**Stovetop kettle: product brief**

**Who and why**
- For households that boil water on a gas or electric ring and want to be called when it is ready. Induction is not required.
- We plan 200,000 a year.

**Size**
- Holds at least 1.4 L to the brim. The everyday fill is 1.2 L.
- At most 550 g empty.
- Ready to lift, it fits within 220 mm long, 175 mm wide and 230 mm high.
- Stands on a circle at least 115 mm across, for small pan supports.
- Filling opening at least 65 mm across, and clear from straight above for the tap.

**Boiling**
- Sounds by itself at the boil, with nothing to set, and is heard in the next room.
- With 1.2 L inside and 2 kW going into the water, no water is pushed out.

**Lifting and pouring**
- One hand lifts and pours. The outlet is covered while boiling, clears itself on pouring and covers itself again.
- Loose scale stays out of the cup.
- The lid stays on when a hot 1.2 L fill is tipped through 90 degrees.
- Lifted straight up through its balance point, the handle takes 60 N with no lasting bend.
- At least 35 mm of finger room under the middle of the handle.
- If the handle moves, it stays where it is put and takes no more than 4 N to shift.
- Handle and lid can be held with a bare hand after a boil.

**Environment**
- Boiling water, steam, hob heat, hand washing. Everything that touches water or steam must be fit for food.
- The vessel does not drip.

**Open**
- Form, materials, processes and suppliers.

# The design

**What the water and steam ask for**

The everyday fill weighs 11.8 N. With a kettle of about 465 g that is 16 N in the hand, and 20 N at the brim, so the 60 N lift covers a jerk with a full kettle. The steam matters as much: 2 kW boils off 2000/2257 = 0.89 g/s, or about 1.5 L of steam a second. That steam needs a way out that costs little pressure, because pressure on the water pushes it up the spout.

**Where the hand goes**

A fixed handle on the side opposite the spout leaves the opening free, but the hand then sits about 110 mm from the centre, and 16 N there is 1.8 N·m on the wrist. A handle over the top lifts through the balance point. Fixed, it would stand between the tap and the opening, so it has to fold.

Pivots on the two flanks, as on a pail, would let the kettle swing back as the wrist tips it, and pouring would need a second hand. I put both pivots in the spout's plane, front and rear. The bail folds sideways, 107.5 degrees either way until the grip lies on the body, and is rigid in the pouring direction.

**The vessel**

The body is one piece of 304 stainless, 0.5 mm thick, 155 mm at its widest. A separate base would put a seam in the flame. Its developed area is about 70,000 mm², so it weighs about 277 g; 0.7 mm sheet would add 111 g and break the mass limit. Capacity is about 1.56 L.

The blank is about 300 mm across, too much for one draw to this diameter, so it is drawn twice with an anneal, then bellied and necked by rolling. At this volume the dies are justified. The neck is rolled to a bead with a 77 mm bore and its raw edge tucked under the shoulder. Before that, a tool reaches in and presses a short 1.2 L fill line, 0.15 mm deep, into each flank 73 mm up, to be read aslant over the neck's near edge. The base stands on a ring from about 123 to 131 mm, with its middle dished up 0.8 mm so that heat bows it away from the hob.

The spout is a cone of the same sheet, wrapped from a fan-shaped blank, seam welded, flared at its root and welded to the wall all round. Its lip is about 6 mm above the neck, so a brim-full kettle does not run out there. Seven 5.5 mm holes in the wall behind it hold back coarse scale. They total 166 mm², against 95 mm² for the 11 mm bore at the mouth, so they do not throttle the pour.

**A whistle that does not pump water**

A whistle on the spout must be opened before every pour. In the lid it can stay open for good, while a flap covers the spout.

A hot 1.2 L fill stands about 34 mm below the spout's lip, so 0.034 × 958 × 9.81 = 320 Pa would lift water out. The whistle is two plates 5.5 mm apart, each with four 8 mm holes in line, 201 mm² a plate. At 2 kW the steam passes at 7.35 m/s, and one plate costs 0.5 × 0.6 × 7.35² / 0.6² = 45 Pa. Even if the jets lost all their speed between the plates, the total would be 90 Pa. Holes of 6 mm would cost up to 280 Pa, which with the cap below leaves only 2 mm of water in hand, and at 3 kW they would spit. A smaller whistle of 50 mm² would need about 700 Pa a plate and would spit.

A cap over the holes turns the steam sideways, out through a ring gap 8 mm beyond the knob's edge. The gap's 280 mm² costs about 20 Pa more.

**The flap**

A 0.8 mm flap rests on the mouth by its own weight, about 2.9 g. Pouring water pushes it open. At 70 degrees the end of its slot meets a tongue on the hinge lug. With the kettle upright the flap is then still 32 degrees short of vertical, so it falls shut without a spring. One more 5.5 mm hole, at the top of the spout's root, is clear of the water up to about 1.1 L. Up to that fill the flap also relieves steam, at about 230 Pa.

**Keeping the lid on**

Tipped to 90 degrees, the water stands about 32 mm above the lid's centre: 300 Pa on a 77 mm circle is 1.4 N, heaviest at the low edge. I ask for at least 2 N. The lid weighs about 0.8 N and would not stay in by itself.

So a leaf of hard 301 strip, 0.6 mm thick, is clamped inside the lid, with two legs that catch 0.6 mm under the neck's bead. Each leg is formed 3 degrees open. Over 13.5 mm that is 0.7 mm of preload, at about 5 N/mm. Through 25 degree ramps, wet, the pair hold about 5 N.

**Bail, brackets and grip**

The strap is 304, 11 x 1.5 mm. At 60 N each leg pulls 30 N, and the front leg stands 27.4 mm ahead of the grip's nose: 30 × 27.4 / 4.1 mm³ = 200 MPa, just under the 205 MPa or so at which annealed 304 yields.

Each leg pivots on a shoulder rivet in a bracket, and each bracket is held to the shoulder by two 3 mm rivets that swell in their holes and seal them. A pair of disc springs between ear and strap is squeezed to 53 N. With friction of 0.3 at radii of 2.6 and 3.2 mm, the two pivots give about 185 N·mm, or 2.4 N at the grip. The bail's own weight needs about a quarter of that.

The grip is two phenolic shells, compression moulded and clamped round the strap by three M3 screws. The knob is phenolic too: it insulates and does not soften at steam heat. The lug, brackets and strap come from progressive dies; the flap and the lid's shell, pan and cap are blanked and pressed; the lid's spring is formed on a multi-slide. Rivets, screws, disc springs and threaded inserts are bought.

**Order of assembly**

1. Weld the lug to the spout and the spout to the body, over the finished strainer holes; dress and polish.
2. Rivet on the brackets, reaching in through the neck.
3. Lay on the flap, push in its pin and roll the pin's hollow tip.
4. Close the grip round the strap, set the bail between the ears, slip in the disc springs and set the pivot rivets.
5. Lay the spring and then the pan in the lid shell, add the cap and knob on top, and tighten one M4 screw from below.
6. Test for leaks, then press in the lid and blow the whistle.

**Check against the brief**

- Capacity 1.4 L: met, 1.56 L. A cold 1.5 L fill swells to the brim when hot.
- Mass 550 g: met, about 465 g.
- Envelope: met, about 200 x 155 x 205 mm with the bail up.
- Standing circle 115 mm: met, 131 mm.
- Opening 65 mm, clear from above: met, 77 mm with the bail folded.
- Finger room 35 mm: met, about 39 mm over the knob. The grip's rear end comes down to about 21 mm above its bracket, so there is less room there.
- No spitting at 2 kW: to be tested, at 65 to 110 Pa on paper against 320. The 210 Pa in hand are about 22 mm of water. At 3 kW the whistle and cap take up to 250 Pa, which leaves 7 mm. Above the line the margin shrinks: at 3 kW about 0.1 L more may spit, and a 1.5 L fill, at the brim when hot, stands only 6 mm or 56 Pa below the lip, so on paper it spits even at 2 kW. What comes out is boiling, so the lip must rise by about 21 mm, which covers 1.5 L at 3 kW (250 − 56 = 194 Pa); 3 kW and a fill above the line then have to be tried too.
- Sound: to be tested. No sum proves the tone, and the chamber's depth may need tuning. The 8 mm holes make the call softer and lower than 6 mm holes would, where the steam passes at 13 m/s, and they let out more water when the kettle is tipped right over.
- One-handed pouring and a self-covering outlet: met on paper. At 25 degrees, about where a 1.2 L fill starts to run, 16 N × 140 mm × sin 25° is 0.95 N·m on the wrist, about half the side handle's; the higher lip will make that about 33 degrees and 1.2 N·m, two thirds of it. The flap lifts at 24 mm of water and falls shut from 70 degrees; whether scale sticks its pin has to be tested. The flap and lid are metal fits and leak a little steam.
- Scale: met for flakes wider than 5.5 mm; missed for finer scale, which passes the holes. A fine stainless mesh must cover all eight from inside; how fine has to be tried, since it may slow the pour and, when wet, shut the top hole to steam.
- Lid at 90 degrees: to be tested. The estimate is 5 N against the 2 N I ask for, but at the loose end of the tolerances the hold drops to about 2.3 N, and a 1.5 L fill could push the lid out.
- 60 N lift: not shown. At 200 MPa the bare strap has 2% in hand, which thin or hot strip uses up, and its first screw hole sees 30 × 38.4 / 2.85 mm³ = 404 MPa unless the grip shells share the bending. It must be quarter-hard 304, which yields at about 515 MPa. The shoulder round the rivets is thin and has to be worked out, then the whole tested.
- Handle stays put and shifts at 4 N or less: to be tested, since friction varies. The estimate is 2.4 N, about four times what the bail's weight needs; raising the folded bail takes about 3 N.
- Bare-hand hold: missed as drawn, since steam rises past the grip and would scald the lifting hand. The cap, keyed to the lid, must let it out toward the spout only, through the same 280 mm². That waits for the bayonet below, since the lid now seats at any turn and could aim the steam at the hand; the hold is then to be tested, upright and pouring.
- Food contact: to be tested. The water runs over stainless steel; the sealing paste, the thread lock and the phenolic that stands in steam must be food grade.
- Hob heat and hand washing: not shown. Left folded during a boil, the grip lies on the body above the flame; how hot it gets has to be worked out. The lid's chamber is rinsed only through its 8 mm holes, so cleaning has to be tried.
- No drips: to be tested, with water, on every kettle.

Two faults remain. A level fore-and-aft knock of about 24 N puts about 12 N × 70 mm on the front leg, 204 MPa, and starts to bend the annealed strap, which I sized for lifting; the quarter-hard strip must cure that too. And the lid's catch is stronger than the empty kettle's 4.6 N weight, so the other hand must hold the kettle down. Pushing a dry lid home may take nearly 30 N. After a boil that hand would press on hot steel, and a lid pushed out in pouring scalds. The sprung legs must give way to a bayonet that fits the neck one way round, holds at any fill and turns free without a pull; how an unturned lid shows itself has to be worked out.

I have yet to draw the mesh, steam outlet, bayonet and higher lip in the model that follows, and to call for the harder strip. All five hold up its release: the mesh and the strip because the brief asks for what they give, the others because they prevent scalds.

design.py (build123d, millimetres) builds the pieces and their assembly, and ends with product, the parts list, where each made piece names the folder of its shop programs. Its other words: bodies: what moves as one, the first standing still; joins: how the copies of a body hold; joints: a tree, each at 0 in the pose drawn; after: joints that move first; holds_by: the pair that keeps a setting, or hand, or load; stops: copies that meet at the end of a range; order: each copy with the way it comes from, and how far; show: about six seconds of the product at work; set: formed after fitting; comes_out: pulls right out; bends: pressed aside as the other moves; carries: the load of its use; yearly: how many are made in a year; spec: the ratings, loads, sizes and flows of such a product.

FILE: design.py
"""Stainless whistling kettle, 1.5 L."""

from math import atan, copysign, cos, degrees, radians, sin, tan

from build123d import *


SHEET = 0.5  # body, spout, lid, pan and cap

# Body. A profile is a list of corners (r, z, fillet radius), with the metal on its left.
SHOULDER_R, SHOULDER_Z, SHOULDER_SLOPE = 64.5, 96.5, 10
NECK_FOOT_R, NECK_Z = 45, 104.5
NECK_R, NECK_ROLL, LIP_DEPTH, LIP_R = 38.5, 1.5, 4.5, 43  # the edge is rolled in to a bead, and tucked under the shoulder
BASE_RING, BASE_DISH = 60, 0.8  # it stands on a ring, and heat bows the dished middle away from the hob
STRAINER_D, STRAINER_PITCH, STRAINER_RING = 5.5, 8.5, 6  # holes behind the spout
STRAINER_R, STRAINER_Z, STRAINER_TILT = 70, 53, 11
VENT_RISE = 21  # one more hole, at the top of the spout's root, lets steam out to the flap
FILL_R, FILL_Z, FILL_TOOL, FILL_ARC = 65.64, 73, 1.2, 25  # the 1.2 L line: a round edge of this radius, centred here, sinks 0.15 into each flank, clear of the vent


def shoulder_z(r):
    return SHOULDER_Z + (SHOULDER_R - r) * tan(radians(SHOULDER_SLOPE))


BASE = [(0, BASE_DISH, 0), (BASE_RING / 2, BASE_DISH, 2000), (BASE_RING, 0, 100)]
BODY = [*BASE, (73.5, 0, 10), (78.5, 22, 30), (69.5, 53, 90), (SHOULDER_R, SHOULDER_Z, 5), (NECK_FOOT_R, shoulder_z(NECK_FOOT_R), 6)]
NECK = [(NECK_R + 2.5, NECK_Z, NECK_ROLL), (NECK_R, NECK_Z, NECK_ROLL), (NECK_R, NECK_Z - LIP_DEPTH, NECK_ROLL), (LIP_R, NECK_Z - LIP_DEPTH, 0)]

# Spout, flap and hinge
MOUTH_X, MOUTH_Z, MOUTH_R, MOUTH_TILT = -110, 112, 6, 12
SPOUT_RISE, SPOUT_TAPER, SPOUT_LENGTH = 54.5, 7, 105
SPOUT_RINGS = [(62, 0), (9, 0), (3, 2.5), (-3, 10)]  # (distance from the wall, rise above the cone): the root blends upward into the wall
FLAP_REACH, FLAP_NOSE, FLAP_WIDTH, FLAP_TAIL = 14, 12.5, 19, 12  # mouth to pin, mouth to nose, widths
FLAP_T = 0.8
FLAP_CURL, FLAP_OPEN = 290, 70  # degrees; it stops short of upright, so it falls shut
FLAP = [(14, -2.2, 0), (9, FLAP_T, 8), (0, FLAP_T, 0)]  # flat over the mouth, drooping to the edge
PIN_D, PIN_BORE, PIN_HOLE, PIN_GRIP = 2.5, 1.75, 2.7, FLAP_TAIL + 0.5  # the hollow tip is rolled to a fixed height, and the shank stays straight
LUG_T, LUG_WIDTH, LUG_BEND = 1, 4, 70  # a strip: foot, post, and an eye curled like the flap's
SADDLE_START, SADDLE_BLEND, SADDLE_END, SADDLE_WIDTH, SADDLE_CORNER = 5, 2, 13, 7, 2  # the foot, shaped to the spout for a spot weld
LUG_STOP, STOP_WIDTH = 2.5, 1.5  # a tongue, lanced from the eye, meets the end of the flap's slot
SLOT_WIDTH = LUG_WIDTH + 0.4

# Brackets and bail
PIVOT_Z, PIVOT_D, PIVOT_HOLE = 114.5, 5, 5.2  # the rivet's shoulder turns in the ear
SHANK_D, SHANK_HOLE = 3.5, 3.6  # its shank is rolled tight in the strap
EAR_X, EAR_T, EAR_WIDTH, EAR_TOP, EAR_BEND, EAR_CORNER = 62.5, 1.5, 12, 6, 1.5, 2
FOOT_R, FOOT_LENGTH, FOOT_WIDTH, FOOT_CORNER = 54.5, 38, 9, 3
RIVET_Y, RIVET_HOLE = 14, 3.2  # 3 mm rivets swell in these holes and seal them
RIVET_SLOT = 3.8  # one hole of each foot is this long, under the rivet's head, and takes up the scatter of the pitch
DISC_D, DISC_T = 10, 0.25  # two disc springs, back to back between ear and strap, 1.1 high when free
DISC_GAP = 0.75
STRAP_T, STRAP_WIDTH, STRAP_END, STRAP_CORNER = 1.5, 11, 6, 3
STRAP_X = EAR_X - EAR_T - DISC_GAP - STRAP_T / 2
STRAP_TOP, STRAP_SLOPE, FRONT_BEND, REAR_BEND = 197.5, 5, 13, 38
BAIL_FOLD = 107.5  # to either side, until the grip lies on the body

# Grip: rows of (distance along the strap from the grip's nose, half width, height outside, depth inside)
GRIP_NOSE = 27.5  # from the bail's front corner
GRIP = [(0, 8.2, 6.2, 6.6), (19, 9.3, 7.2, 8.2), (34, 9.7, 7.9, 8.4), (49, 9.3, 8.1, 7.3), (64, 8.6, 7.6, 6.1),
        (79, 8.5, 7.2, 5.6), (94, 8.5, 7.6, 5.6), (109, 8.5, 8, 6), (124, 8.5, 8, 6.2)]
THUMB_AT, THUMB_HEIGHT, THUMB_LEAN, THUMB_ROUND = 17.5, 11, 28, 5  # the crest of the thumb rise, on a slanted plane
ARCH = [(-1, 0), (-0.96, 0.8), (-0.7, 1.3), (0.7, 1.3), (0.96, 0.8), (1, 0)]  # the section of a shell, one unit high
GRIP_SECTIONS, NOSE_DRAFT, GRIP_EDGE = 24, 3, 1.5
GRIP_SEAM = 0.1  # a hairline, so that the shells clamp the strap
GROOVE_WIDTH = STRAP_WIDTH + 0.3
GRIP_SCREWS, TAIL_SCREW = (11, 47), 118.5  # through the strap: two from below, and one from behind at the tail
GRIP_HOLE, GRIP_BORE, GRIP_SEAT = 3.4, 6, 4.25  # for M3 pan heads
BORE_DRAFT, TAIL_DRAFT = 1, STRAP_SLOPE + 0.5  # the tail's side core leaves along the strap's top
GRIP_THREAD, GRIP_INSERT_D, GRIP_INSERT_LENGTH, GRIP_INSERT_DEPTH = 3, 4.5, 4, 3.5  # M3, moulded in, bearing on the strap

# Lid, with z from the top of the neck
LID_R, LID_BEAD, WELL_Z, LID_LIFT = 43, 2.5, 9, 45
SKIRT_R, SKIRT_DEPTH = NECK_R - 0.4, 10
LID_RIM = [(SKIRT_R - 0.6, -SKIRT_DEPTH, 0), (SKIRT_R, 2 - SKIRT_DEPTH, 3), (SKIRT_R, 0, 1), (LID_R, 0, LID_BEAD)]  # lead-in, skirt and seat
LID = [(LID_R, 8, 4), (35, 11, 25), (26.5, 11.7, 2.5), (24.5, WELL_Z, 2), (0, WELL_Z, 0)]
CAP_R, CAP_Z, SEAT_Z = 24.5, 15.5, WELL_Z + SHEET
CAP_SEAT = [(9, CAP_Z, 1.5), (5.5, SEAT_Z, 1), (0, SEAT_Z, 0)]  # sunk under the knob
CAP = [(CAP_R, 12, 0), (CAP_R, 14.2, 1.8), (15, CAP_Z, 30), *CAP_SEAT]
SCREW_HOLE, WASHER_D, WASHER_T = 4.3, 9, 0.8  # for M4

# Lid spring: a leaf under the knob's screw, whose legs reach through notches in the skirt and catch under the neck's bead
SPRING_T, SPRING_WIDTH, SPRING_BEND, SPRING_Z = 0.6, 12, 3, WELL_Z - SHEET
LEG_R, LEG_WIDTH, LEG_CORNER, NOSE_R, NOSE_RAMP = 36.7, 4.5, 1, 39.4, 25  # the nose's ramp and its lead-in have one angle
SPRING_FREE = 3  # degrees that each leg opens when free: its tip still enters the neck, and the wet lid stays on in pouring
BEAD_TOUCH = Vector(NECK_R + NECK_ROLL, NECK_ROLL - LIP_DEPTH) - Vector(NECK_ROLL, 0).rotate(Axis.Z, NOSE_RAMP)
NOSE_SLOPE = tan(radians(NOSE_RAMP))
NOSE_Z, TIP_Z = BEAD_TOUCH.Y - (NOSE_R - BEAD_TOUCH.X) / NOSE_SLOPE, 0.3 - SKIRT_DEPTH
SPRING = [(NOSE_R - (NOSE_Z - TIP_Z) * NOSE_SLOPE, TIP_Z, 0), (NOSE_R, NOSE_Z, SPRING_BEND),
          (LEG_R, NOSE_Z + (NOSE_R - LEG_R) / NOSE_SLOPE, SPRING_BEND), (LEG_R, SPRING_Z, SPRING_BEND)]
NOTCH_WIDTH, NOTCH_HEIGHT = LEG_WIDTH + 1, SKIRT_DEPTH - 0.3

# Lid pan: the whistle's cup, under the same screw. It drains by its holes, and its rim holds the spring up
PAN_R, BAFFLE_Z, BOSS_Z = 22.5, 2.5, SPRING_Z - SPRING_T - SHEET
PAN_GAP = 0.1  # under the shell, so that the screw clamps boss and spring first
PAN = [(0, BOSS_Z, 0), (6, BOSS_Z, 1.5), (10.5, BAFFLE_Z, 2), (PAN_R, BAFFLE_Z, 2)]
WHISTLE_HOLES, WHISTLE_D, WHISTLE_R = 4, 8, 16  # on paper, wide enough not to push a 1.2 L fill out of the spout at 3 kW
KEY_WIDTH, KEY_HEIGHT, KEY_PLAY = 4, 1.2, 0.3  # a tongue on the rim enters a slot in the shell, and keeps the holes in line

# Knob, with z from its seat in the cap
STEM_R, STEM_Z, KNOB_R, KNOB_PARTING, KNOB_TOP = 10.3, CAP_Z - SEAT_Z + 0.1, 16, 22.5, 30.5
KNOB_CORE = [(0, 0), (4.8, 0), (5.3, 21), (7.5, 21), (8, STEM_Z)]  # a boss for the insert, cored all round
KNOB = [(STEM_R, STEM_Z), (STEM_R + 0.2, 11), (13.3, 15.5), (13.5, 17), (15, 17), (KNOB_R, KNOB_PARTING),
        (KNOB_R - 0.4, KNOB_PARTING), (KNOB_R - 0.6, KNOB_PARTING + 2.5)]  # stem, collar, head, and the ledge of its seam
KNOB_THREAD, KNOB_INSERT_D, KNOB_INSERT_LENGTH, KNOB_INSERT_DEPTH = 4, 6, 9, 7.5  # M4, moulded in

# Places
SPOUT = Pos(MOUTH_X, 0, MOUTH_Z) * Rot(0, 90 + SPOUT_RISE, 0)  # z runs down the spout
MOUTH = Pos(MOUTH_X, 0, MOUTH_Z) * Rot(0, -MOUTH_TILT, 0)
HINGE = MOUTH * Pos(FLAP_REACH, 0, -PIN_HOLE / 2)
LUG = Pos(HINGE.position) * Rot(0, SPOUT_RISE - SPOUT_TAPER, 0)  # x runs along the top of the spout
LUG_HEIGHT = -(LUG.inverse() * SPOUT * Pos(-MOUTH_R, 0, 0)).position.Z
PORT = Pos(-STRAINER_R, 0, STRAINER_Z) * Rot(0, STRAINER_TILT - 90, 0)
STRAINER = [PORT, PORT * Pos(VENT_RISE, 0), *[PORT * place for place in PolarLocations(STRAINER_PITCH, STRAINER_RING)]]
SIDES = [Rot(0, 0, 180), Rot(0, 0, 0)]  # front, rear
FOOT = Pos(FOOT_R, 0, shoulder_z(FOOT_R)) * Rot(0, SHOULDER_SLOPE, 0)
WING = degrees(atan(RIVET_Y * sin(radians(SHOULDER_SLOPE)) / FOOT_R))  # the foot's wings bend down to follow the shoulder
FOOT_HOLES = [Pos(0, way * RIVET_Y / 2) * Rot(-way * WING, 0, 0) * Pos(0, way * RIVET_Y / 2) for way in (-1, 1)]
RIVET_SEATS = [side * FOOT * hole for side in SIDES for hole in FOOT_HOLES]
PIVOTS = [side * Pos(EAR_X, 0, PIVOT_Z) * Rot(0, 90, 0) for side in SIDES]
BAIL = Pos(-STRAP_X, 0, STRAP_TOP) * Rot(0, STRAP_SLOPE, 0) * Pos(GRIP_NOSE, 0)  # x runs along the strap's top
LID_PLACE = Pos(0, 0, NECK_Z)
WHISTLE = PolarLocations(WHISTLE_R, WHISTLE_HOLES, start_angle=180 / WHISTLE_HOLES).locations
KEY = Pos(0, PAN_R - SHEET / 2, SPRING_Z)
UP, DOWN = (Align.CENTER, Align.CENTER, Align.MIN), (Align.CENTER, Align.CENTER, Align.MAX)


def within(place, corners):
    """Corners (x, z, radius) of the kettle, as seen from a place."""
    points = [(place.inverse() * Pos(x, 0, z)).position for x, z, _ in corners]
    return [(point.X, point.Z, corner[2]) for point, corner in zip(points, corners)]


EYE = Vector(PIN_HOLE / 2, 0).rotate(Axis.Z, 90 - LUG_BEND)  # where the lug's post runs into its eye
POST = [(EYE.X, EYE.Y, 0), (EYE.X + (EYE.Y + LUG_HEIGHT) / tan(radians(LUG_BEND)), -LUG_HEIGHT, 2 * LUG_T), (SADDLE_START, -LUG_HEIGHT, 0)]
STOP = LUG.inverse() * HINGE * Rot(0, FLAP_OPEN, 0) * Pos(0, 0, PIN_HOLE / 2)  # the underside of the open flap
EAR = [(0, 0, 0), *within(FOOT, [(EAR_X, shoulder_z(EAR_X), EAR_BEND + EAR_T), (EAR_X, PIVOT_Z + EAR_TOP, 0)])]
STRAP = within(BAIL, [(-STRAP_X, PIVOT_Z - STRAP_END, 0), (-STRAP_X, STRAP_TOP, FRONT_BEND),
                      (STRAP_X, STRAP_TOP - 2 * STRAP_X * tan(radians(STRAP_SLOPE)), REAR_BEND), (STRAP_X, PIVOT_Z - STRAP_END, 0)])


def line(corners):
    """The line through corners, each rounded to its radius."""
    with BuildLine(mode=Mode.PRIVATE) as path:
        FilletPolyline([c[:2] for c in corners], radius=[c[2] for c in corners[1:-1]])
    return path.wire()


def beside(corners, gap):
    """The corners of the parallel line, that far to the left."""
    points = [Vector(c[:2]) for c in corners]
    ways = [(b - a).normalized() for a, b in zip(points, points[1:])]
    moved = []
    for point, corner, come, go in zip(points, corners, ways[:1] + ways, ways + ways[-1:]):
        point += Vector(0, 0, gap).cross(come + go) / (1 + come.dot(go))
        moved.append((point.X, point.Y, corner[2] and corner[2] - copysign(1, come.cross(go).Z) * gap))
    return moved


def section(corners, thickness=SHEET):
    """A cut through sheet metal that lies on the left of the line."""
    near, far = line(corners), line(beside(corners, thickness))
    return Face(Wire([*near.edges(), *far.edges(), *[Edge.make_line(near @ end, far @ end) for end in (0, 1)]]))


def make_body(neck=NECK):
    with BuildPart() as body:
        with BuildSketch(Plane.XZ):
            add(section(BODY + neck))
        revolve(axis=Axis.Z)
        with Locations(*STRAINER):
            Hole(STRAINER_D / 2, 4)
        with Locations(*RIVET_SEATS):
            Hole(RIVET_HOLE / 2, 2)
        for side in SIDES:
            with BuildSketch(Plane(side * Rot(0, 0, -FILL_ARC / 2) * Plane.YZ.location)), Locations((FILL_R, FILL_Z)):
                Circle(FILL_TOOL)
            revolve(axis=Axis.Z, revolution_arc=FILL_ARC, mode=Mode.SUBTRACT)
    return body.part


def spout_form(inset):
    """The spout as a solid, that far under its outer face, before it is trimmed."""
    radii = [MOUTH_R - inset + z * tan(radians(SPOUT_TAPER)) for z in (-30, SPOUT_LENGTH)]
    cone, rings = Solid.make_cone(*radii, SPOUT_LENGTH + 30, Plane.XY.offset(-30)), []
    for out, rise in SPOUT_RINGS:
        plane = Plane(SPOUT.inverse() * PORT).offset(out)
        oval = plane.to_local_coords(cone & plane).bounding_box()
        with BuildSketch(plane, mode=Mode.PRIVATE) as ring, Locations((oval.center().X + rise / 2, 0)):
            Ellipse((oval.size.X + rise) / 2, oval.size.Y / 2 + rise / 8)
        rings.append(ring.sketch)
    with BuildPart(mode=Mode.PRIVATE) as form:
        loft(rings[:2])
        loft(rings[1:])
    return form.part


def inside_body(margin=0):
    """All that lies within the body's outer face, grown by a margin, as seen from the spout."""
    return SPOUT.inverse() * Solid.revolve(Plane.XZ * Face(line(beside(BODY, -margin) + [(0, NECK_Z, 0)]).close()), 360, Axis.Z)


def make_spout():
    with BuildPart() as spout:
        add(spout_form(0))
        add(spout_form(SHEET), mode=Mode.SUBTRACT)
        add(inside_body(), mode=Mode.SUBTRACT)
        split(bisect_by=Plane(SPOUT.inverse() * MOUTH), keep=Keep.BOTTOM)
    return spout.part


def saddle(x):
    """A section of the lug's foot, where it lies on the spout."""
    radius = (SPOUT.inverse() * LUG * Pos(x, 0, -LUG_HEIGHT)).position.X / -cos(radians(SPOUT_TAPER))
    half = degrees(SADDLE_WIDTH / 2 / (radius + LUG_T / 2))
    under, over = [Edge.make_circle(r, Plane.YZ.shift_origin((0, 0, -LUG_HEIGHT - radius)).offset(x), 90 - half, 90 + half) for r in (radius, radius + LUG_T)]
    return Face.make_surface_from_curves(under, over)


def make_hinge_lug():
    with BuildPart() as lug:
        with BuildSketch(Plane.XZ):
            add(section(POST, LUG_T))
        extrude(amount=LUG_WIDTH / 2, both=True)
        revolve(lug.faces().sort_by(Axis.Z)[-1], -Axis.Y, FLAP_CURL)
        loft([lug.faces().sort_by(Axis.X)[-1], saddle(SADDLE_START + SADDLE_BLEND), saddle(SADDLE_END)], ruled=True)
        fillet(lug.faces().sort_by(Axis.X)[-1].edges().sort_by(SortBy.LENGTH)[:2], SADDLE_CORNER)
        with BuildSketch(Plane(STOP * Plane.YZ.location)) as tongue:
            Rectangle(STOP_WIDTH, LUG_T, align=(Align.CENTER, Align.MIN))
        revolve(tongue.sketch.face(), -Axis.Y, degrees(LUG_STOP / (PIN_HOLE + LUG_T) * 2), mode=Mode.SUBTRACT)
        extrude(tongue.sketch, -LUG_STOP)
    return lug.part


def flap_outline(tail):
    """The flap from above, about the middle of the mouth, with a straight forked tail."""
    with BuildSketch(mode=Mode.PRIVATE) as outline:
        Ellipse(FLAP_NOSE, FLAP_WIDTH / 2)
        Rectangle(tail, FLAP_TAIL, align=(Align.MIN, Align.CENTER))
        fillet([v for v in outline.vertices() if 1 < v.X < FLAP_NOSE], 5)
        with Locations((FLAP_REACH - LUG_STOP, 0)):
            Rectangle(tail, SLOT_WIDTH, align=(Align.MIN, Align.CENTER), mode=Mode.SUBTRACT)
    return outline.sketch


def make_flap(tail=FLAP_REACH, curl=FLAP_CURL):
    with BuildPart() as flap:
        with BuildSketch(Plane.YZ):
            add(section(FLAP, FLAP_T))
        revolve(axis=Axis.Z, revolution_arc=180)
        extrude(flap.faces().group_by(Axis.X)[-1], tail, dir=(1, 0, 0))
        with BuildSketch():
            add(flap_outline(tail))
        extrude(amount=10, both=True, mode=Mode.INTERSECT)
        if curl:
            revolve(flap.faces().group_by(Axis.X)[-1], Axis((tail, 0, -PIN_HOLE / 2), (0, 1, 0)), curl)
    return flap.part


def make_bracket():
    drop = (FOOT_LENGTH - RIVET_Y) / 2 * tan(radians(WING))
    pivot = FOOT.inverse() * PIVOTS[1]
    with BuildPart() as bracket:
        with BuildSketch(Plane.YZ):
            add(section([(-FOOT_LENGTH / 2, -drop, 0), (-RIVET_Y / 2, 0, EAR_BEND), (RIVET_Y / 2, 0, EAR_BEND), (FOOT_LENGTH / 2, -drop, 0)], EAR_T))
        extrude(amount=FOOT_WIDTH / 2, both=True)
        fillet([e for e in bracket.edges() if abs(e.center().Y) > FOOT_LENGTH / 2 - 1 and e.length < 2 * EAR_T], FOOT_CORNER)
        with BuildSketch(Plane.XZ):
            add(section(EAR, EAR_T))
        extrude(amount=EAR_WIDTH / 2, both=True)
        fillet(bracket.faces().sort_by(Axis.Z)[-1].edges().sort_by(SortBy.LENGTH)[:2], EAR_CORNER)
        with Locations(FOOT_HOLES[0]):
            Hole(RIVET_HOLE / 2, 2)
        with BuildSketch(Plane(FOOT_HOLES[1])):
            SlotOverall(RIVET_SLOT, RIVET_HOLE, rotation=90)
        extrude(amount=2, both=True, mode=Mode.SUBTRACT)
        with Locations(pivot):
            Hole(PIVOT_HOLE / 2, 2)
    return bracket.part


def station(distance):
    """The plane across the strap at that distance from the grip's nose; its y points outward."""
    path = Plane.XZ * line(STRAP)
    at = path.param_at_point((0, 0, 0)) + distance / path.length
    return Plane(path @ at, x_dir=(0, 1, 0), z_dir=path % at)


# The grip's screws cross the strap here, with z toward their heads
FRONT_SCREWS, REAR_SCREW = [Pos(x, 0) * Rot(180, 0, 0) for x in GRIP_SCREWS], station(TAIL_SCREW).location * Rot(-90, 0, 0)
INSERT_SEAT, SCREW_SEAT = Rot(180, 0, 0) * Pos(0, 0, STRAP_T / 2), Pos(0, 0, GRIP_SEAT)


def strap_section():
    return section(beside(STRAP, -STRAP_T / 2), STRAP_T)


def make_bail_strap():
    with BuildPart() as strap:
        with BuildSketch(Plane.XZ):
            add(strap_section())
        extrude(amount=STRAP_WIDTH / 2, both=True)
        fillet([e for e in strap.edges() if e.length < 2 * STRAP_T], STRAP_CORNER)
        with Locations(*[BAIL.inverse() * pivot for pivot in PIVOTS]):
            Hole(SHANK_HOLE / 2, 5)
        with Locations(*FRONT_SCREWS, REAR_SCREW):
            Hole(GRIP_HOLE / 2, 2)
    return strap.part


def arch(distance, half, high, lean=0):
    """A section of a grip shell, which runs a little past the seam."""
    plane = Plane(station(distance).location * Rot(-lean, 0, 0))
    top = Edge.make_bezier(*[plane.from_local_coords((half * x, high * y - copysign(0.5, high))) for x, y in ARCH])
    return Face(Wire([top, Edge.make_line(top @ 1, top @ 0)]))

def grip_form(side):
    """The outer (1) or inner (-1) half of the grip, solid."""
    rows = [(at, half, high if side > 0 else -deep) for at, half, high, deep in GRIP]
    flow = Edge.make_spline(rows[1:] if side > 0 else rows)
    arches = [arch(*flow @ (k / GRIP_SECTIONS)) for k in range(GRIP_SECTIONS + 1)]
    nose = arch(*rows[0], lean=-side * NOSE_DRAFT)
    with BuildPart(mode=Mode.PRIVATE) as form:
        if side > 0:
            crest = arch(THUMB_AT, rows[1][1], THUMB_HEIGHT, lean=THUMB_LEAN)
            loft([nose, crest, arches[0]], ruled=True)
            fillet(form.edges().sort_by_distance(crest.edges()[0] @ 0.5)[0], THUMB_ROUND)
            loft(arches)
        else:
            loft([nose, *arches[1:]])
        fillet([form.edges().sort_by_distance(end.edges()[0] @ 0.5)[0] for end in (nose, arches[-1])], GRIP_EDGE)
    return form.part


def inside_bail(margin):
    """All that lies within the strap's middle line, grown by a margin."""
    return Solid.extrude(Plane.XZ.offset(-40) * Face(line(beside(STRAP, margin)).close()), (0, -80, 0))


def grip_shell(side, screws, inserts, draft):
    with BuildPart() as grip:
        add(grip_form(side))
        add(inside_bail(side * GRIP_SEAM / 2), mode=Mode.SUBTRACT if side > 0 else Mode.INTERSECT)
        with BuildSketch(Plane.XZ):
            add(strap_section())
        extrude(amount=GROOVE_WIDTH / 2, both=True, mode=Mode.SUBTRACT)
        for d, z in ((GRIP_HOLE, STRAP_T / 2 - 0.1), (GRIP_BORE, GRIP_SEAT)):
            with Locations(*[place * Pos(0, 0, z) for place in screws]):
                Cone(d / 2, d / 2 + 5 * tan(radians(draft)), 5, align=UP, mode=Mode.SUBTRACT)
        with Locations(*[place * Rot(180, 0, 0) for place in inserts]):
            Cylinder(GRIP_INSERT_D / 2, STRAP_T / 2 + GRIP_INSERT_LENGTH, align=UP, mode=Mode.SUBTRACT)
    return grip.part


def make_grip_top():
    return grip_shell(1, [REAR_SCREW], FRONT_SCREWS, TAIL_DRAFT)


def make_grip_bottom():
    return grip_shell(-1, FRONT_SCREWS, [REAR_SCREW], BORE_DRAFT)

def key_slot():
    with BuildSketch(mode=Mode.PRIVATE) as slot, Locations((0, KEY.position.Y)):
        RectangleRounded(KEY_WIDTH + KEY_PLAY, SHEET + 2 * KEY_PLAY, 0.25)
    return slot.sketch


def make_lid_shell(rim=LID_RIM):
    with BuildPart() as lid:
        with BuildSketch(Plane.XZ):
            add(section(rim + LID))
        revolve(axis=Axis.Z)
        Hole(SCREW_HOLE / 2)
        with Locations(*WHISTLE):
            Hole(WHISTLE_D / 2)
        extrude(key_slot(), 2 * WELL_Z, mode=Mode.SUBTRACT)
        with BuildSketch(Plane.YZ), Locations((0, rim[0][1])):
            RectangleRounded(NOTCH_WIDTH, 2 * NOTCH_HEIGHT, 0.4)
        extrude(amount=2 * LID_R, both=True, mode=Mode.SUBTRACT)
    return lid.part


def make_lid_pan():
    with BuildPart() as pan:
        with BuildSketch(Plane.XZ):
            add(section([*PAN, (PAN_R, SPRING_Z + KEY_HEIGHT, 0)]))
        revolve(axis=Axis.Z)
        Hole(SCREW_HOLE / 2)
        with Locations(*WHISTLE):
            Hole(WHISTLE_D / 2)
        with BuildSketch(Plane.XY.offset(SPRING_Z - PAN_GAP)):
            Circle(PAN_R + 1)
            with Locations((0, KEY.position.Y)):
                Rectangle(KEY_WIDTH, KEY_WIDTH, mode=Mode.SUBTRACT)
        extrude(amount=2 * KEY_HEIGHT, mode=Mode.SUBTRACT)
        with Locations((0, 0, SPRING_Z - SPRING_T)):
            Box(2 * LID_R, SPRING_WIDTH + KEY_PLAY, 1, align=UP, mode=Mode.SUBTRACT)
    return pan.part


def both_ends(corners):
    """The corners, then their mirror images across x = 0."""
    return corners + [(-x, y, radius) for x, y, radius in reversed(corners)]


def spring_outline(reach):
    """The spring from above: a wide back, and narrow legs that reach so far."""
    with BuildSketch(mode=Mode.PRIVATE) as outline:
        Rectangle(2 * (LEG_R - SPRING_BEND), SPRING_WIDTH)
        chamfer(outline.vertices(), (SPRING_WIDTH - LEG_WIDTH) / 2 + 0.5)
        Rectangle(2 * reach, LEG_WIDTH)
        fillet(outline.vertices(), LEG_CORNER)
    return outline.sketch


def make_lid_spring():
    with BuildPart() as spring:
        with BuildSketch(Plane.XZ):
            add(section(both_ends(SPRING), SPRING_T))
        extrude(amount=SPRING_WIDTH, both=True)
        extrude(spring_outline(LID_R), 2 * SKIRT_DEPTH, both=True, mode=Mode.INTERSECT)
        fillet([e for e in spring.edges() if e.length < 2 * SPRING_T and e.center().Z < TIP_Z + 1], LEG_CORNER)
        Hole(SCREW_HOLE / 2)
    return spring.part


def make_whistle_cap():
    with BuildPart() as cap:
        with BuildSketch(Plane.XZ):
            add(section(CAP))
        revolve(axis=Axis.Z)
        Hole(SCREW_HOLE / 2)
    return cap.part


def make_knob():
    with BuildPart() as knob:
        with BuildSketch(Plane.XZ) as profile:
            with BuildLine():
                Polyline((0, KNOB_TOP), *KNOB_CORE, *KNOB)
                TangentArc((0, KNOB_TOP), KNOB[-1], tangent=(1, 0))
            make_face()
            fillet(profile.vertices().sort_by_distance(KNOB[-1])[0], 2)
            fillet([profile.vertices().sort_by_distance(corner)[0] for corner in KNOB_CORE[2:4]], 1)
        revolve(axis=Axis.Z)
        Cylinder(KNOB_INSERT_D / 2, KNOB_INSERT_LENGTH, align=UP, mode=Mode.SUBTRACT)
    return knob.part


def make_rivet(d, grip, head, height, tail, dome=False, bore=0, shoulder=None):
    """A bought rivet as set, with the underside of its head on z = 0."""
    with BuildPart() as rivet:
        with BuildSketch(Plane.XZ):
            if dome:
                Ellipse(head / 2, height)
            else:
                RectangleRounded(head, 2 * height, height / 3)
            split(bisect_by=Plane.XZ, keep=Keep.BOTTOM)
            Rectangle(d, grip, align=(Align.CENTER, Align.MAX))
            if shoulder:
                Rectangle(*shoulder, align=(Align.CENTER, Align.MAX))
            with Locations((0, -grip)):
                RectangleRounded(tail, d / 4, d / 12, align=(Align.CENTER, Align.MAX))
            split(bisect_by=Plane.YZ)
        revolve(axis=Axis.Z)
        if bore:
            with Locations((0, 0, -grip)):
                Hole(bore / 2, 1.5)
    return rivet.part


def make_screw(d, length, head, height):
    """A bought pan-head screw with a cross recess."""
    with BuildPart() as screw:
        Cylinder(head / 2, height, align=UP)
        fillet(screw.edges().sort_by(Axis.Z)[-1], height / 2)
        Cylinder(d / 2, length, align=DOWN)
        chamfer(screw.edges().sort_by(Axis.Z)[0], d / 10)
        with Locations(Pos(0, 0, height), Pos(0, 0, height) * Rot(0, 0, 90)):
            Box(d, d / 5, height, mode=Mode.SUBTRACT)
    return screw.part


def make_knob_washer():
    with BuildPart() as washer:
        Cylinder(WASHER_D / 2, WASHER_T, align=UP)
        Hole(SCREW_HOLE / 2)
    return washer.part


def make_disc_spring():
    """As squeezed; its inner edge stands on z = 0, against its twin."""
    high = DISC_GAP / 2
    with BuildPart() as disc:
        with BuildSketch(Plane.XZ):
            Polygon((PIVOT_HOLE / 2, 0), (DISC_D / 2, high - DISC_T), (DISC_D / 2, high), (PIVOT_HOLE / 2, DISC_T), align=None)
        revolve(axis=Axis.Z)
    return disc.part


def make_insert(thread, d, length, depth):
    """A bought blind insert, drawn without its knurl."""
    with BuildPart() as insert:
        Cylinder(d / 2, length, align=UP)
        Hole(thread / 2, depth)
    return insert.part


def make_grip_insert():
    return make_insert(GRIP_THREAD, GRIP_INSERT_D, GRIP_INSERT_LENGTH, GRIP_INSERT_DEPTH)


def make_knob_insert():
    return make_insert(KNOB_THREAD, KNOB_INSERT_D, KNOB_INSERT_LENGTH, KNOB_INSERT_DEPTH)


if __name__ == "__main__":
    bracket, disc_spring, grip_insert, grip_screw = make_bracket(), make_disc_spring(), make_grip_insert(), make_screw(GRIP_THREAD, 8, 5.6, 2.4)
    foot_rivet = make_rivet(RIVET_HOLE, EAR_T + SHEET, 6.8, 1.5, 5.5, dome=True)
    pivot_rivet = make_rivet(SHANK_D, EAR_T + DISC_GAP + STRAP_T, 7.5, 1, 5.8, bore=2.4, shoulder=(PIVOT_D, EAR_T + DISC_GAP))
    assembly = Compound(children=[
        Location() * make_body(),  # Body-1
        SPOUT * make_spout(),  # Spout-1
        LUG * make_hinge_lug(),  # Hinge lug-1
        MOUTH * make_flap(),  # Flap-1
        HINGE * Rot(90, 0, 0) * Pos(0, 0, PIN_GRIP / 2) * make_rivet(PIN_D, PIN_GRIP, 5, 0.6, 3.8, bore=PIN_BORE),  # Flap pin-1
        *[side * FOOT * bracket for side in SIDES],  # Bracket
        *[seat * Pos(0, 0, EAR_T) * foot_rivet for seat in RIVET_SEATS],  # Foot rivet
        *[pivot * pivot_rivet for pivot in PIVOTS],  # Pivot rivet
        *[pivot * Pos(0, 0, -EAR_T - DISC_GAP / 2) * Rot(turn, 0, 0) * disc_spring for turn in (0, 180) for pivot in PIVOTS],  # Disc spring
        BAIL * make_bail_strap(),  # Bail strap-1
        BAIL * make_grip_top(),  # Grip top-1
        *[BAIL * place * INSERT_SEAT * grip_insert for place in (*FRONT_SCREWS, REAR_SCREW)],  # Grip insert
        BAIL * make_grip_bottom(),  # Grip bottom-1
        *[BAIL * place * SCREW_SEAT * grip_screw for place in (*FRONT_SCREWS, REAR_SCREW)],  # Grip screw
        LID_PLACE * make_lid_shell(),  # Lid shell-1
        LID_PLACE * make_lid_pan(),  # Lid pan-1
        LID_PLACE * make_lid_spring(),  # Lid spring-1
        LID_PLACE * make_whistle_cap(),  # Whistle cap-1
        LID_PLACE * Pos(0, 0, SEAT_Z) * make_knob(),  # Knob-1
        LID_PLACE * Pos(0, 0, SEAT_Z) * make_knob_insert(),  # Knob insert-1
        LID_PLACE * Pos(0, 0, BOSS_Z - WASHER_T) * make_knob_washer(),  # Knob washer-1
        LID_PLACE * Pos(0, 0, BOSS_Z - WASHER_T) * Rot(180, 0, 0) * make_screw(KNOB_THREAD, 8, 8, 3.1),  # Knob screw-1
    ])

STAINLESS = {"material": "stainless steel 304", "finish": "stainless steel"}
POLISHED = {**STAINLESS, "finish": "polished stainless steel"}
SPRING_STEEL = {"material": "stainless spring steel 301", "finish": "stainless steel", "flexible": True}
BRASS = {"material": "brass", "finish": "brass"}
PHENOLIC = {"material": "bakelite", "finish": "black plastic"}
BAIL_UP, TAIL_OUT, FOOT_UPS = Plane(BAIL).z_dir, Plane(BAIL * REAR_SCREW).z_dir, [Plane(seat).z_dir for seat in RIVET_SEATS]

product = {
    "name": "Stovetop whistling kettle",
    "yearly": 200000,
    "pieces": {
        "Body": {"folder": "body", **POLISHED},
        "Spout": {"folder": "spout", **POLISHED},
        "Hinge lug": {"folder": "hinge_lug", **POLISHED},
        "Flap": {"folder": "flap", **POLISHED},
        "Bracket": {"folder": "bracket", **POLISHED},
        "Bail strap": {"folder": "bail_strap", **POLISHED},
        "Grip top": {"folder": "grip_top", **PHENOLIC},
        "Grip bottom": {"folder": "grip_bottom", **PHENOLIC},
        "Lid shell": {"folder": "lid_shell", **POLISHED},
        "Lid pan": {"folder": "lid_pan", **STAINLESS},
        "Lid spring": {"folder": "lid_spring", **SPRING_STEEL},
        "Whistle cap": {"folder": "whistle_cap", **POLISHED},
        "Knob": {"folder": "knob", **PHENOLIC},
        "Flap pin": {"bought": "semi-tubular flat head rivet 2.5 x 14, stainless", **STAINLESS, "set": True},  # loose in flap and lug, kept by its head and rolled tail
        "Foot rivet": {"bought": "mushroom head solid rivet DIN 674 3 x 5, stainless", **STAINLESS, "set": True},
        "Pivot rivet": {"bought": "semi-tubular shoulder rivet 3.5 x 6, shoulder 5 x 2.25, stainless", **STAINLESS, "set": True},
        "Disc spring": {"bought": "disc spring DIN 2093 C, 10 x 5.2 x 0.25, 58 N, stainless", **SPRING_STEEL},
        "Grip screw": {"bought": "ISO7045 M3x8", **STAINLESS},  # with a locking patch
        "Knob screw": {"bought": "ISO7045 M4x8", **STAINLESS},  # with a food-grade locking patch
        "Knob washer": {"bought": "ISO7089 M4", **STAINLESS},
        "Grip insert": {"bought": "knurled blind insert M3 x 4 for moulding in", **BRASS,
                        "threads": [{"male": False, "d": GRIP_THREAD, "pitch": 0.5, "from": [0, 0, 0], "to": [0, 0, GRIP_INSERT_DEPTH]}]},
        "Knob insert": {"bought": "knurled blind insert M4 x 9 for moulding in", **BRASS,
                        "threads": [{"male": False, "d": KNOB_THREAD, "pitch": 0.7, "from": [0, 0, 0], "to": [0, 0, KNOB_INSERT_DEPTH]}]},
    },
    "bodies": {
        "kettle": ["Body-1"],
        "flap": ["Flap-1"],
        "bail": ["Bail strap-1", "Grip top-1", "Grip bottom-1", "Pivot rivet-1", "Pivot rivet-2", "Disc spring-3", "Disc spring-4",
                 *[f"{name}-{n}" for name in ("Grip insert", "Grip screw") for n in (1, 2, 3)]],
        "lid": ["Lid shell-1", "Lid pan-1", "Lid spring-1", "Whistle cap-1", "Knob-1", "Knob insert-1", "Knob washer-1", "Knob screw-1"],
    },
    "joins": [
        ["Spout-1", "Body-1", "weld"],  # laser welded all round with filler wire, then dressed
        ["Hinge lug-1", "Spout-1", "weld"],  # spot welded through its foot, over a horn in the spout
        *[[f"Foot rivet-{n}", "Body-1", "stake"] for n in (1, 2, 3, 4)],  # upset inside the body, with sealing paste
        *[[f"Pivot rivet-{n}", "Bail strap-1", "stake"] for n in (1, 2)],  # the rolled tail clamps the strap to the shoulder
        *[["Grip top-1", f"Grip insert-{n}", "overmould"] for n in (1, 2)],
        ["Grip bottom-1", "Grip insert-3", "overmould"],
        ["Knob-1", "Knob insert-1", "overmould"],
    ],
    "joints": [
        {"name": "bail", "type": "hinge", "on": "kettle", "moves": "bail", "at": [0, 0, PIVOT_Z], "axis": [1, 0, 0],
         "range": [-BAIL_FOLD, BAIL_FOLD], "holds_by": ["Disc spring-1", "Disc spring-3"]},  # and its twin at the rear pivot
        {"name": "flap", "type": "hinge", "on": "kettle", "moves": "flap", "at": HINGE.position, "axis": [0, 1, 0],
         "range": [0, FLAP_OPEN], "holds_by": "load"},
        {"name": "lid", "type": "slide", "on": "kettle", "moves": "lid", "at": [0, 0, NECK_Z], "axis": [0, 0, 1],
         "range": [0, LID_LIFT], "comes_out": True, "after": {"bail": -BAIL_FOLD}, "holds_by": "hand"},  # once it is off; seated, its spring holds it, at any turn about its axis
    ],
    "bends": [["Lid spring-1", "Body-1"]],
    "stops": [
        {"joint": "bail", "at": -BAIL_FOLD, "between": ["Grip bottom-1", "Body-1"]},
        {"joint": "bail", "at": BAIL_FOLD, "between": ["Grip bottom-1", "Body-1"]},
        {"joint": "flap", "at": 0, "between": ["Flap-1", "Spout-1"]},
        {"joint": "flap", "at": FLAP_OPEN, "between": ["Flap-1", "Hinge lug-1"]},
        {"joint": "lid", "at": 0, "between": ["Lid shell-1", "Body-1"]},
    ],
    "order": [
        {"put": ["Body-1"]},
        {"group": "spout", "steps": [{"put": ["Spout-1"]}, {"put": ["Hinge lug-1"], "from": Plane(LUG).z_dir, "travel": 15}]},
        {"put": ["@spout"], "from": [-1, 0, 0], "travel": 30},
        {"put": ["Bracket-1", "Bracket-2"], "from": [0, 0, 1], "travel": 20},
        *[{"put": [f"Foot rivet-{n + 1}"], "from": up, "travel": 30} for n, up in enumerate(FOOT_UPS)],
        {"put": ["Flap-1"], "from": Plane(MOUTH).z_dir, "travel": 15},
        {"put": ["Flap pin-1"], "from": [0, -1, 0], "travel": 20},
        {"group": "grip", "steps": [{"put": ["Grip top-1"]}, {"put": ["Grip insert-1", "Grip insert-2"], "from": -BAIL_UP, "travel": 10}]},  # moulded in
        {"group": "undergrip", "steps": [{"put": ["Grip bottom-1"]}, {"put": ["Grip insert-3"], "from": TAIL_OUT, "travel": 10}]},  # likewise
        {"group": "bail", "steps": [
            {"put": ["Bail strap-1"]},
            {"put": ["@grip"], "from": [1, 0, 1], "travel": 30},
            {"put": ["@undergrip"], "path": [[-10, 0, -10], [0, -30, 0]]},
            {"put": ["Grip screw-1", "Grip screw-2"], "from": -BAIL_UP, "travel": 20},
            {"put": ["Grip screw-3"], "from": TAIL_OUT, "travel": 20}]},
        {"put": ["@bail"], "from": [0, 0, 1], "travel": 30},
        {"put": ["Disc spring-1", "Disc spring-2"], "from": [0, -1, 0], "travel": 20},  # onto the riveter's pilot pin, with the strap's legs sprung inward
        {"put": ["Disc spring-3", "Disc spring-4"], "from": [0, -1, 0], "travel": 20},
        {"put": ["Pivot rivet-1"], "from": [-1, 0, 0], "travel": 12},
        {"put": ["Pivot rivet-2"], "from": [1, 0, 0], "travel": 12},
        {"group": "knob", "steps": [{"put": ["Knob insert-1"]}, {"put": ["Knob-1"], "from": [0, 0, 1], "travel": 15}]},  # moulded over it
        {"group": "lid", "steps": [
            {"put": ["Lid shell-1"]},
            {"put": ["Lid spring-1"], "from": [0, 0, -1], "travel": 25},
            {"put": ["Lid pan-1"], "from": [0, 0, -1], "travel": 25},  # its tongue in the shell's slot
            {"put": ["Whistle cap-1"], "from": [0, 0, 1], "travel": 15},
            {"put": ["@knob"], "from": [0, 0, 1], "travel": 15},
            {"put": ["Knob washer-1"], "from": [0, 0, -1], "travel": 20},
            {"put": ["Knob screw-1"], "from": [0, 0, -1], "travel": 25}]},
        {"put": ["@lid"], "path": [[0, 0, 15], [0, -120, 0]]},
    ],
    "carries": [{"on": ["Body-1"], "newtons": 15}],  # the water
    "spec": {
        "size": [200, 155, 205],
        "grams": 465,
        "loads": [{"on": "Grip bottom-1", "newtons": 60, "way": [0, 0, 1]}],  # lifted, at three times the full kettle's weight
        "flows": [
            {"of": "water", "bar": 0.01, "in": [0, 0, NECK_Z - SKIRT_DEPTH], "out": (SPOUT * Pos(0, 0, 6)).position, "open": {"flap": FLAP_OPEN}, "bore": 4},
            {"of": "steam", "bar": 0.003, "in": (LID_PLACE * WHISTLE[0]).position, "out": [CAP_R - 2, 0, NECK_Z + WELL_Z + 2], "open": {"lid": 0}, "bore": 2},
        ],
    },
    "show": [
        {"move": {"bail": -BAIL_FOLD}, "seconds": 1},
        {"move": {"lid": LID_LIFT}, "seconds": 1},
        {"move": {"lid": 0}, "seconds": 1},
        {"move": {"bail": 0}, "seconds": 1},
        {"move": {"flap": FLAP_OPEN}, "seconds": 1},
        {"move": {"flap": 0}, "seconds": 1},
    ],
}
